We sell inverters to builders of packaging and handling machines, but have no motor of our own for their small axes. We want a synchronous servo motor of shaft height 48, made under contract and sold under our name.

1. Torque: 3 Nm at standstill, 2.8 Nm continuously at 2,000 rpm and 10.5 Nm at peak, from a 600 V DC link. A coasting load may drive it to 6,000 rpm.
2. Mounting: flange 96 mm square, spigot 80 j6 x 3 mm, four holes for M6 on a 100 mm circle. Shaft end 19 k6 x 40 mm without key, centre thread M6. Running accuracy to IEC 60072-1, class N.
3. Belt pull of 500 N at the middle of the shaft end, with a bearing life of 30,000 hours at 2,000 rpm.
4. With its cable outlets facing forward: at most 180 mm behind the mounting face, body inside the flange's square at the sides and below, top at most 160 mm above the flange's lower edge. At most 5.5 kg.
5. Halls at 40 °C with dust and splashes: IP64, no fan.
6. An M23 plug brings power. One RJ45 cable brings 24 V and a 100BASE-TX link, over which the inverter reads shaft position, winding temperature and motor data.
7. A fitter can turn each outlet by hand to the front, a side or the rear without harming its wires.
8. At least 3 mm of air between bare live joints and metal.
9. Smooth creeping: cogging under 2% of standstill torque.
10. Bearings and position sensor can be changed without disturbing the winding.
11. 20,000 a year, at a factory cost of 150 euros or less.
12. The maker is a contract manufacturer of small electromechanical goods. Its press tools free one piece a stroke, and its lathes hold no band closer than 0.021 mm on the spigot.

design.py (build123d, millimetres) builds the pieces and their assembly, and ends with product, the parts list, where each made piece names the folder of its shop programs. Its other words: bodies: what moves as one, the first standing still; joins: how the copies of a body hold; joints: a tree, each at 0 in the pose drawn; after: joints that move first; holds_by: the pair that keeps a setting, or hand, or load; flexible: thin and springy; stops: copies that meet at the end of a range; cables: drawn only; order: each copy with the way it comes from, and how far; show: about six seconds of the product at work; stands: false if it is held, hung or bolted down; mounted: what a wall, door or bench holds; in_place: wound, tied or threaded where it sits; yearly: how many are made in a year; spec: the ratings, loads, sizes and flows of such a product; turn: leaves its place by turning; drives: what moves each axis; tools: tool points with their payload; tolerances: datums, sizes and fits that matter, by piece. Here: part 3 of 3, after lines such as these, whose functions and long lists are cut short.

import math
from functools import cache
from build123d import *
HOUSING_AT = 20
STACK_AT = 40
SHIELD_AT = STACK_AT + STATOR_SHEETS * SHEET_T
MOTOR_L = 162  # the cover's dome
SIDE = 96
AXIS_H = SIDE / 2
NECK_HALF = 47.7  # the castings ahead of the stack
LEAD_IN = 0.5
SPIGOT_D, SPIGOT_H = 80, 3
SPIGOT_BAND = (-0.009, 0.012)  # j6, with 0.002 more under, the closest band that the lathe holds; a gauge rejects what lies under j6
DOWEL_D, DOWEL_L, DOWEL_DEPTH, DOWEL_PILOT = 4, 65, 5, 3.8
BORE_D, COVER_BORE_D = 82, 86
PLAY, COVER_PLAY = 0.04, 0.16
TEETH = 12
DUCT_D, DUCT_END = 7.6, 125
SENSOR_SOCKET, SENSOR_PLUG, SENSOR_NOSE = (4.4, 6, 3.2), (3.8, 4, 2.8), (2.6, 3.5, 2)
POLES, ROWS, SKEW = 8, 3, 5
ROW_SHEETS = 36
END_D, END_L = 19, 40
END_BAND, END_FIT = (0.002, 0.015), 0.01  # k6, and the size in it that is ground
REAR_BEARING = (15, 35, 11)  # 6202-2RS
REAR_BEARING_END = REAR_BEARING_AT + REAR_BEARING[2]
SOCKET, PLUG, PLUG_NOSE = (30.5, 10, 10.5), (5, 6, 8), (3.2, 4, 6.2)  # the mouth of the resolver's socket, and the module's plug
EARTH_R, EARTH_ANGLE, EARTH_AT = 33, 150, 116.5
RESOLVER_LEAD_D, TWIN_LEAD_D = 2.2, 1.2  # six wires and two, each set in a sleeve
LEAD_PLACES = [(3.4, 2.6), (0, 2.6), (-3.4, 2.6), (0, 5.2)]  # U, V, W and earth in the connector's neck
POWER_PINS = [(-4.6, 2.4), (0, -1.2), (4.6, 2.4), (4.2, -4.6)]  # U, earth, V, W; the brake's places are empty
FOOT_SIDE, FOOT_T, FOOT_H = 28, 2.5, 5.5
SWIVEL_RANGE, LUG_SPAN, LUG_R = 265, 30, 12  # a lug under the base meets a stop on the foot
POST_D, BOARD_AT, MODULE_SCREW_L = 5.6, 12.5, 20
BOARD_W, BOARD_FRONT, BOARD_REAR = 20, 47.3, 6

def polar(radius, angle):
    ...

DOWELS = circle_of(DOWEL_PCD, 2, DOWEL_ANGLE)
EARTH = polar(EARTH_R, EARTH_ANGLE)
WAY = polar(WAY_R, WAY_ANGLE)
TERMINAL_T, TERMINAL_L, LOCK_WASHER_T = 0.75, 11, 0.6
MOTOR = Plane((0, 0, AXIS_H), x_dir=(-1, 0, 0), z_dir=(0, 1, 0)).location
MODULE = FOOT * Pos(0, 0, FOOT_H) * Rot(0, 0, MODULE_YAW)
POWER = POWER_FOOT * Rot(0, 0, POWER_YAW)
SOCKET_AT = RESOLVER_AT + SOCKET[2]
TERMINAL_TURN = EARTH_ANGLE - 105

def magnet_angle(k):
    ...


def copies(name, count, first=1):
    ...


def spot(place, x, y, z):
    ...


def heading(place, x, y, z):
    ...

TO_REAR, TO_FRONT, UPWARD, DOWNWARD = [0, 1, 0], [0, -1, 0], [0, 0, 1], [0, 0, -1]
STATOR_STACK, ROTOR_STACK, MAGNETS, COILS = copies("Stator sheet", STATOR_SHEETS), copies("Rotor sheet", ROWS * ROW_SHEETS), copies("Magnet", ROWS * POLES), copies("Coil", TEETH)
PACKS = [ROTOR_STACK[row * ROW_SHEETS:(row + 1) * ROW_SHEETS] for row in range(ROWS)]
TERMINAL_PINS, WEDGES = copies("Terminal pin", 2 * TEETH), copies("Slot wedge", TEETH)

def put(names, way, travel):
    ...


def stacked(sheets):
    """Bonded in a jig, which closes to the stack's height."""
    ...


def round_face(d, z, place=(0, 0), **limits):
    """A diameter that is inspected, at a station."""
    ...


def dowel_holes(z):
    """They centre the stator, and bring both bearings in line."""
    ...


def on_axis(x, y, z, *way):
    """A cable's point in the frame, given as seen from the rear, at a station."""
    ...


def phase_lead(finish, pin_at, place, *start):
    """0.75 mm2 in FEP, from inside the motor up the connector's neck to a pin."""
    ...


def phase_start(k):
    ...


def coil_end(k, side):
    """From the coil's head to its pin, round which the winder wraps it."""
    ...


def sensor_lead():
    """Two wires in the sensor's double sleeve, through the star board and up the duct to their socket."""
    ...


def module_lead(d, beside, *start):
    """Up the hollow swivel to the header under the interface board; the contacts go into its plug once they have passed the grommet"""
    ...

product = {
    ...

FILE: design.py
    "bodies": {
        "frame": ["Rear shield-1"],
        "rotor": ["Shaft-1", "Shaft sleeve-1", *ROTOR_STACK, *copies("Skew pin", 2), *MAGNETS, *copies("End plate", 2), "Bandage-1", *copies("Securing ring", 2),
                  "Front bearing inner-1", "Rear bearing inner-1", "Circlip-1", "Resolver rotor-1", "Shaft nut-1"],
        "connector": ["Connector body-1", "Connector barrel-1", "Connector insert-1", *copies("Connector pin", 4), "Connector cap-1"],
        "module": ["Module base-1", "Module housing-1", "Interface board-1", "Signal socket-1", "Socket seal-1", *copies("Module screw", 2), "Module cap-1",
                   "Tolerance ring-1", "Swivel O-ring-1", "Snap ring-1", "Grommet-1"],
    },
    "joins": [
        *[[a, b, "glue"] for stack in (STATOR_STACK, *PACKS) for a, b in zip(stack, stack[1:])],  # bonding varnish
        ["Coil former-1", STATOR_STACK[0], "glue"], ["Coil former-2", STATOR_STACK[-1], "glue"],  # impregnating resin, which holds coils, liners, board and sensor too
        *[[coil, "Coil former-2", "glue"] for coil in COILS],
        *[[liner, coil, "glue"] for liner, coil in zip(copies("Slot liner", TEETH), COILS)],
        *[[wedge, coil, "glue"] for wedge, coil in zip(WEDGES, COILS)],
        ["Star board-1", "Coil former-2", "glue"], ["Star cover-1", "Star board-1", "glue"], ["Temperature sensor-1", "Coil-2", "glue"],
        *[[name, "Coil former-2", "press"] for name in TERMINAL_PINS], *[[name, "Star board-1", "solder"] for name in (*TERMINAL_PINS, "Phase socket-1")],
        ["Phase plug-1", "Phase socket-1", "snap"], ["Sensor socket-1", "Star cover-1", "press"], ["Sensor plug-1", "Sensor socket-1", "snap"],
        *[[dowel, name, "press"] for dowel in copies("Dowel", 2) for name in ("Rear shield-1", "Front housing-1", *STATOR_STACK)],
        *[[name, pack[k], "press"] for name in copies("Skew pin", 2) for pack, k in zip(PACKS, (-1, 0, 0))],
        *[[name, "Shaft-1", "press"] for name in (*ROTOR_STACK, *copies("End plate", 2), "Shaft sleeve-1", "Front bearing inner-1", "Rear bearing inner-1")],
        *[[magnet, ROTOR_STACK[k // POLES * ROW_SHEETS + ROW_SHEETS // 2], "glue"] for k, magnet in enumerate(MAGNETS)],
        *[["Bandage-1", name, "glue"] for name in (*MAGNETS, *copies("End plate", 2), *copies("Securing ring", 2))],  # the rings go on wet, and cure with it
        ["Shaft nut-1", "Shaft-1", "glue"], *[[screw, "Rear shield-1", "glue"] for screw in (*copies("Plate screw", 3), *copies("Clamp screw", 3))],  # threadlocker, which a key undoes
        ["Resolver guard-1", "Resolver stator-1", "snap"],
        *[[name, "Module base-1", "glue"] for name in ("Module housing-1", *copies("Module screw", 2))],  # a sealant that peels, round the deck and under the screws' heads
        ["Module cap-1", "Module housing-1", "press"], ["Connector cap-1", "Connector barrel-1", "press"],
        ["Signal socket-1", "Interface board-1", "solder"], ["Socket seal-1", "Module housing-1", "press"], ["Tolerance ring-1", "Module base-1", "snap"],
        ["Impregnating resin-1", STATOR_STACK[0], "glue"], ["Label-1", "Impregnating resin-1", "glue"],
        ["Wire seal-1", "Connector flange-1", "press"], ["Grommet-1", "Module base-1", "snap"], ["Snap ring-1", "Module base-1", "snap"],
        ["Signal plug-1", "Resolver stator-1", "snap"],
    ],
    "joints": [
        {"name": "shaft", "type": "hinge", "on": "frame", "moves": "rotor", "at": [0, 0, AXIS_H], "axis": TO_FRONT},
        {"name": "connector swivel", "type": "hinge", "on": "frame", "moves": "connector", "at": spot(POWER, 0, 0, FOOT_H), "axis": UPWARD, "range": [-90, 178],
         "after": {"module swivel": -90}, "holds_by": ["Connector flange-1", "Connector body-1"]},  # with the module ahead, it turns from -2 to 181 only
        {"name": "module swivel", "type": "hinge", "on": "frame", "moves": "module", "at": spot(MODULE, 0, 0, 0), "axis": UPWARD, "range": [-SWIVEL_RANGE, 0],
         "holds_by": ["Tolerance ring-1", "Module foot-1"]},  # greased, it slips at 4 Nm, 65 N at the collar; it also bonds the module to the frame
    ],
    # The module has stops of its own and stops the connector, so that neither can wind up its leads. In use the cable's plug stands where the cap does.
    "stops": [*[{"joint": "connector swivel", "at": end, "between": ["Connector cap-1", "Module housing-1"]} for end in (-90, 178)],
              *[{"joint": "module swivel", "at": end, "between": ["Module base-1", "Module foot-1"]} for end in (-SWIVEL_RANGE, 0)]],
    "drives": [{"joint": "shaft", "by": ["Coil-1", "Magnet-1"], "rated": 2.8, "peak": 10.5, "speed": 12000, "brake": False}],
    "tools": [{"on": "Shaft-1", "at": [0, -END_L / 2, AXIS_H], "payload_kg": 50}],  # a belt's pull of 500 N, not a weight
    "stands": False,
    "mounted": ["Flange shield-1"],
    # Power: 3 x 0 to 400 V from an inverter on a 600 V link, 3.2 A at stall and 11.2 A at the peak; pins U, V, W (30 A), three leads of 0.75 mm2, phase plug (10 A), star board,
    #   four coils in series a phase. The inverter holds the fuses and the stop circuit.
    # Earth: pin, lead and ring terminal on the rear shield; from there the two spring pins to every stator sheet and the front housing, and bare joint faces to flange and cover.
    # Signal: 24 V, 0.1 A from the inverter's protected port on the socket's two supply contacts, and a 100BASE-TX link through its transformers to the interface board, whose 3.3 V rail
    #   excites the resolver (two wires) and reads its sine and cosine (four wires, signal plug) and the Pt1000 (two wires, sensor plug).
    # Screen: socket's shell, the board's screw pads, module, tolerance ring, foot, rear shield.
    "cables": [
        phase_lead("black plastic", POWER_PINS[0], LEAD_PLACES[0], phase_start(0)),
        phase_lead("grey plastic", POWER_PINS[2], LEAD_PLACES[1], phase_start(1)),
        phase_lead("#6b4423 plastic", POWER_PINS[3], LEAD_PLACES[2], phase_start(2)),
        phase_lead("#9acd32 plastic", POWER_PINS[1], LEAD_PLACES[3], on_axis(*[a + b for a, b in zip(EARTH, polar(TERMINAL_L, TERMINAL_TURN))], EARTH_AT - 1.65, *polar(1, TERMINAL_TURN), 0),
                   on_axis(-9.5, 33, 117.6, 0.8, 0.6, 0), on_axis(-1.5, 42, 117.1, 0.4, 0.9, -0.15)),
        *[coil_end(k, side) for k in range(TEETH) for side in (-1, 1)],
        sensor_lead(),
        module_lead(RESOLVER_LEAD_D, -TWIN_LEAD_D / 2, on_axis(SOCKET[0], SOCKET[1] + PLUG[1], SOCKET_AT, 0, 1, 0)),
        module_lead(TWIN_LEAD_D, RESOLVER_LEAD_D / 2, on_axis(*WAY, DUCT_END + SENSOR_PLUG[1], 0, 0, 1)),
    ],
    "order": [
        {"put": ["Rear shield-1"]},
        put(["Rear bearing outer-1", "Rear bearing inner-1"], TO_FRONT, 30),
        put("Clamp plate-1", TO_FRONT, 20), put(copies("Plate screw", 3), TO_FRONT, 25),
        put("Earth terminal-1", TO_FRONT, 25), put("Earth washer-1", TO_FRONT, 25), put("Earth screw-1", TO_FRONT, 30),  # its lead goes out by the connector's way while the shield is open
        put("Body O-ring-2", TO_FRONT, 15),
        {"group": "star", "steps": [{"put": ["Star board-1"]}, put("Phase socket-1", TO_REAR, 5)]},
        {"group": "former", "steps": [{"put": ["Coil former-2"]}, put(TERMINAL_PINS, TO_REAR, 6)]},
        {"group": "stator", "steps": [
            *stacked(STATOR_STACK), put(copies("Dowel", 2), TO_REAR, 62),
            put(copies("Slot liner", TEETH), TO_REAR, 62), put("Coil former-1", TO_FRONT, 5), put("@former", TO_REAR, 5),
            {"put": COILS, "in_place": "wound"}, put(WEDGES, TO_FRONT, 74), put("Temperature sensor-1", TO_REAR, 10),
            put("@star", TO_REAR, 5), put("Star cover-1", TO_REAR, 15), put("Sensor socket-1", TO_REAR, 8),
            {"put": ["Impregnating resin-1"], "in_place": "poured"}]},
        put("@stator", TO_FRONT, 32),  # no lead hangs from it: both its sockets are plugged afterwards
        put("Body O-ring-1", TO_FRONT, 15), put("Front housing-1", TO_FRONT, 26),
        put(copies("Tie washer", 4), TO_FRONT, 12), put(copies("Tie screw", 4), TO_FRONT, 92),
        *[{"group": f"pack {row}", "steps": stacked(pack)} for row, pack in enumerate(PACKS, 1)],
        {"group": "core", "steps": [{"put": ["@pack 2"]}, put(copies("Skew pin", 2), TO_REAR, 30), put("@pack 1", TO_FRONT, 12), put("@pack 3", TO_REAR, 12)]},
        {"group": "rotor", "steps": [
            {"put": ["Shaft-1"]}, put("End plate-1", TO_REAR, 125), put("@core", TO_REAR, 118), put("End plate-2", TO_REAR, 65),
            *[put(name, heading(MOTOR, *polar(1, magnet_angle(k)), 0), 8) for k, name in enumerate(MAGNETS)],
            {"put": ["Bandage-1"], "in_place": "wound"}, put("Securing ring-1", TO_FRONT, 80), put("Securing ring-2", TO_REAR, 60),
            put(["Front bearing inner-1", "Front bearing outer-1"], TO_FRONT, 68), put("Shaft sleeve-1", TO_FRONT, 54)]},
        put("@rotor", TO_FRONT, 140),  # a sleeve backs the rear bearing's inner ring from behind
        {"group": "flange", "steps": [{"put": ["Flange shield-1"]}, put("Flange O-ring-1", TO_REAR, 6), put("Wave washer-1", TO_REAR, 20)]},
        put("@flange", TO_FRONT, 68), put(copies("Flange screw", 4), TO_FRONT, 36),
        put("Circlip-1", TO_REAR, 38), put("Phase plug-1", UPWARD, 20),
        # Direct current in two phases holds the poles in place; the resolver's rotor is turned near its null before the nut is tightened, and its stator to the null itself before the clamps are.
        put(["Resolver rotor-1", "Resolver stator-1"], TO_REAR, 32), put("Shaft nut-1", TO_REAR, 12),

        put(copies("Clamp washer", 3), TO_REAR, 28), put(copies("Clamp screw", 3), TO_REAR, 36), put("Resolver guard-1", TO_REAR, 14),
        # The four leads go up through the wire seal, and their crimped pins click into the insert under the elbow's lid.
        {"group": "connector", "steps": [{"put": ["Connector flange-1", "Connector body-1", "Connector barrel-1", "Connector insert-1", *copies("Connector pin", 4)]},
                                         put("Wire seal-1", DOWNWARD, 8), put("Connector O-ring-1", DOWNWARD, 5)]},
        put("@connector", UPWARD, 12), put(copies("Pad screw", 2), UPWARD, 55),
        *[{"put": [name], "path": [[0, 0, 8.5], [side * 20, 0, 0]]} for name, side in zip(copies("Pad screw", 2, 3), (1, -1))],  # the elbow is swung a quarter turn for the driver
        put("Foot O-ring-1", UPWARD, 5), put("Module foot-1", UPWARD, 12), put(copies("Pad screw", 4, 5), UPWARD, 12),
        {"group": "board", "steps": [{"put": ["Interface board-1"]}, put("Signal socket-1", UPWARD, 5)]},
        {"group": "base", "steps": [
            {"put": ["Module base-1"]}, put("Tolerance ring-1", DOWNWARD, 14), put("Swivel O-ring-1", DOWNWARD, 10), put("Snap ring-1", DOWNWARD, 5), put("Grommet-1", UPWARD, 25)]},
        {"group": "module", "steps": [
            {"put": ["Module housing-1"]},
            {"put": ["@board"], "turn": {"at": spot(MODULE, 0, -BOARD_FRONT, BOARD_AT), "axis": heading(MODULE, 1, 0, 0), "angle": -15}, "path": [heading(MODULE, 0, 7.5, 0), [0, 0, -30]]},  # nose first
            put("@base", DOWNWARD, 12), put(copies("Module screw", 2), DOWNWARD, 25),
            put("Socket seal-1", heading(MODULE, 0, -1, 0), 12), put("Module cap-1", heading(MODULE, 0, -1, 0), 12)]},
        put("@module", UPWARD, 60),
        put("Sensor plug-1", TO_REAR, 28), {"put": ["Signal plug-1"], "path": [[0, 0, 4.5], [0, 25, 0]]},
        {"group": "cover", "steps": [{"put": ["Rear cover-1"]}, put("Body O-ring-3", TO_FRONT, 6)]},  # greased
        put("@cover", TO_REAR, 20), put(copies("Cover screw", 4), TO_REAR, 20),
        put("Connector cap-1", heading(POWER, 0, -1, 0), 22), put("Label-1", UPWARD, 5),
    ],
    # The faces that a coupling and a gearbox fit, and those that set their running accuracy: IEC 60072-1, class N
    "tolerances": {
        "Shaft": {"features": [round_face(END_D + END_FIT, -END_L / 2, size=[round(limit - END_FIT, 3) for limit in END_BAND], position=0.02)]},
        "Flange shield": {"features": [round_face(SPIGOT_D, -SPIGOT_H / 2, size=list(SPIGOT_BAND), position=0.03), round_face(BORE_D - PLAY, HOUSING_AT + LEAD_IN, size="h6"),
                                       {"at": [SPIGOT_D / 2 + 2, 0, 0], "place": 0.02}]},
        "Front housing": {"features": dowel_holes(STACK_AT - DOWEL_DEPTH / 2)},
        "Rear shield": {"datums": [[NECK_HALF - 1, 0, SHIELD_AT], [REAR_BEARING[1] / 2, 0, REAR_BEARING_END - 2], [*DOWELS[1], SHIELD_AT + DOWEL_DEPTH / 2]],
                        "features": dowel_holes(SHIELD_AT + DOWEL_DEPTH / 2)},
    },
    "spec": {"grams": 4600, "size": [SIDE, MOTOR_L + END_L, None], "volts": 400, "watts": 600, "ip": 64, "mates": [["Flange shield-1", "PCD 100"], ["Shaft-1", "M6"]],
             "loads": [{"joint": "shaft", "newton_metres": 10.5}, {"on": "Shaft-1", "newtons": 500, "way": DOWNWARD, "at": [0, -END_L / 2, AXIS_H]}]},
    "show": [
        {"move": {"connector swivel": 90, "module swivel": -90}, "seconds": 1}, {"move": {"connector swivel": 0, "module swivel": 0}, "seconds": 1},
        {"move": {"shaft": 90}, "seconds": 0.6}, {"move": {"shaft": -180}, "seconds": 0.9}, {"move": {"shaft": 1440}, "seconds": 2.5, "steady": True},
    ],
}
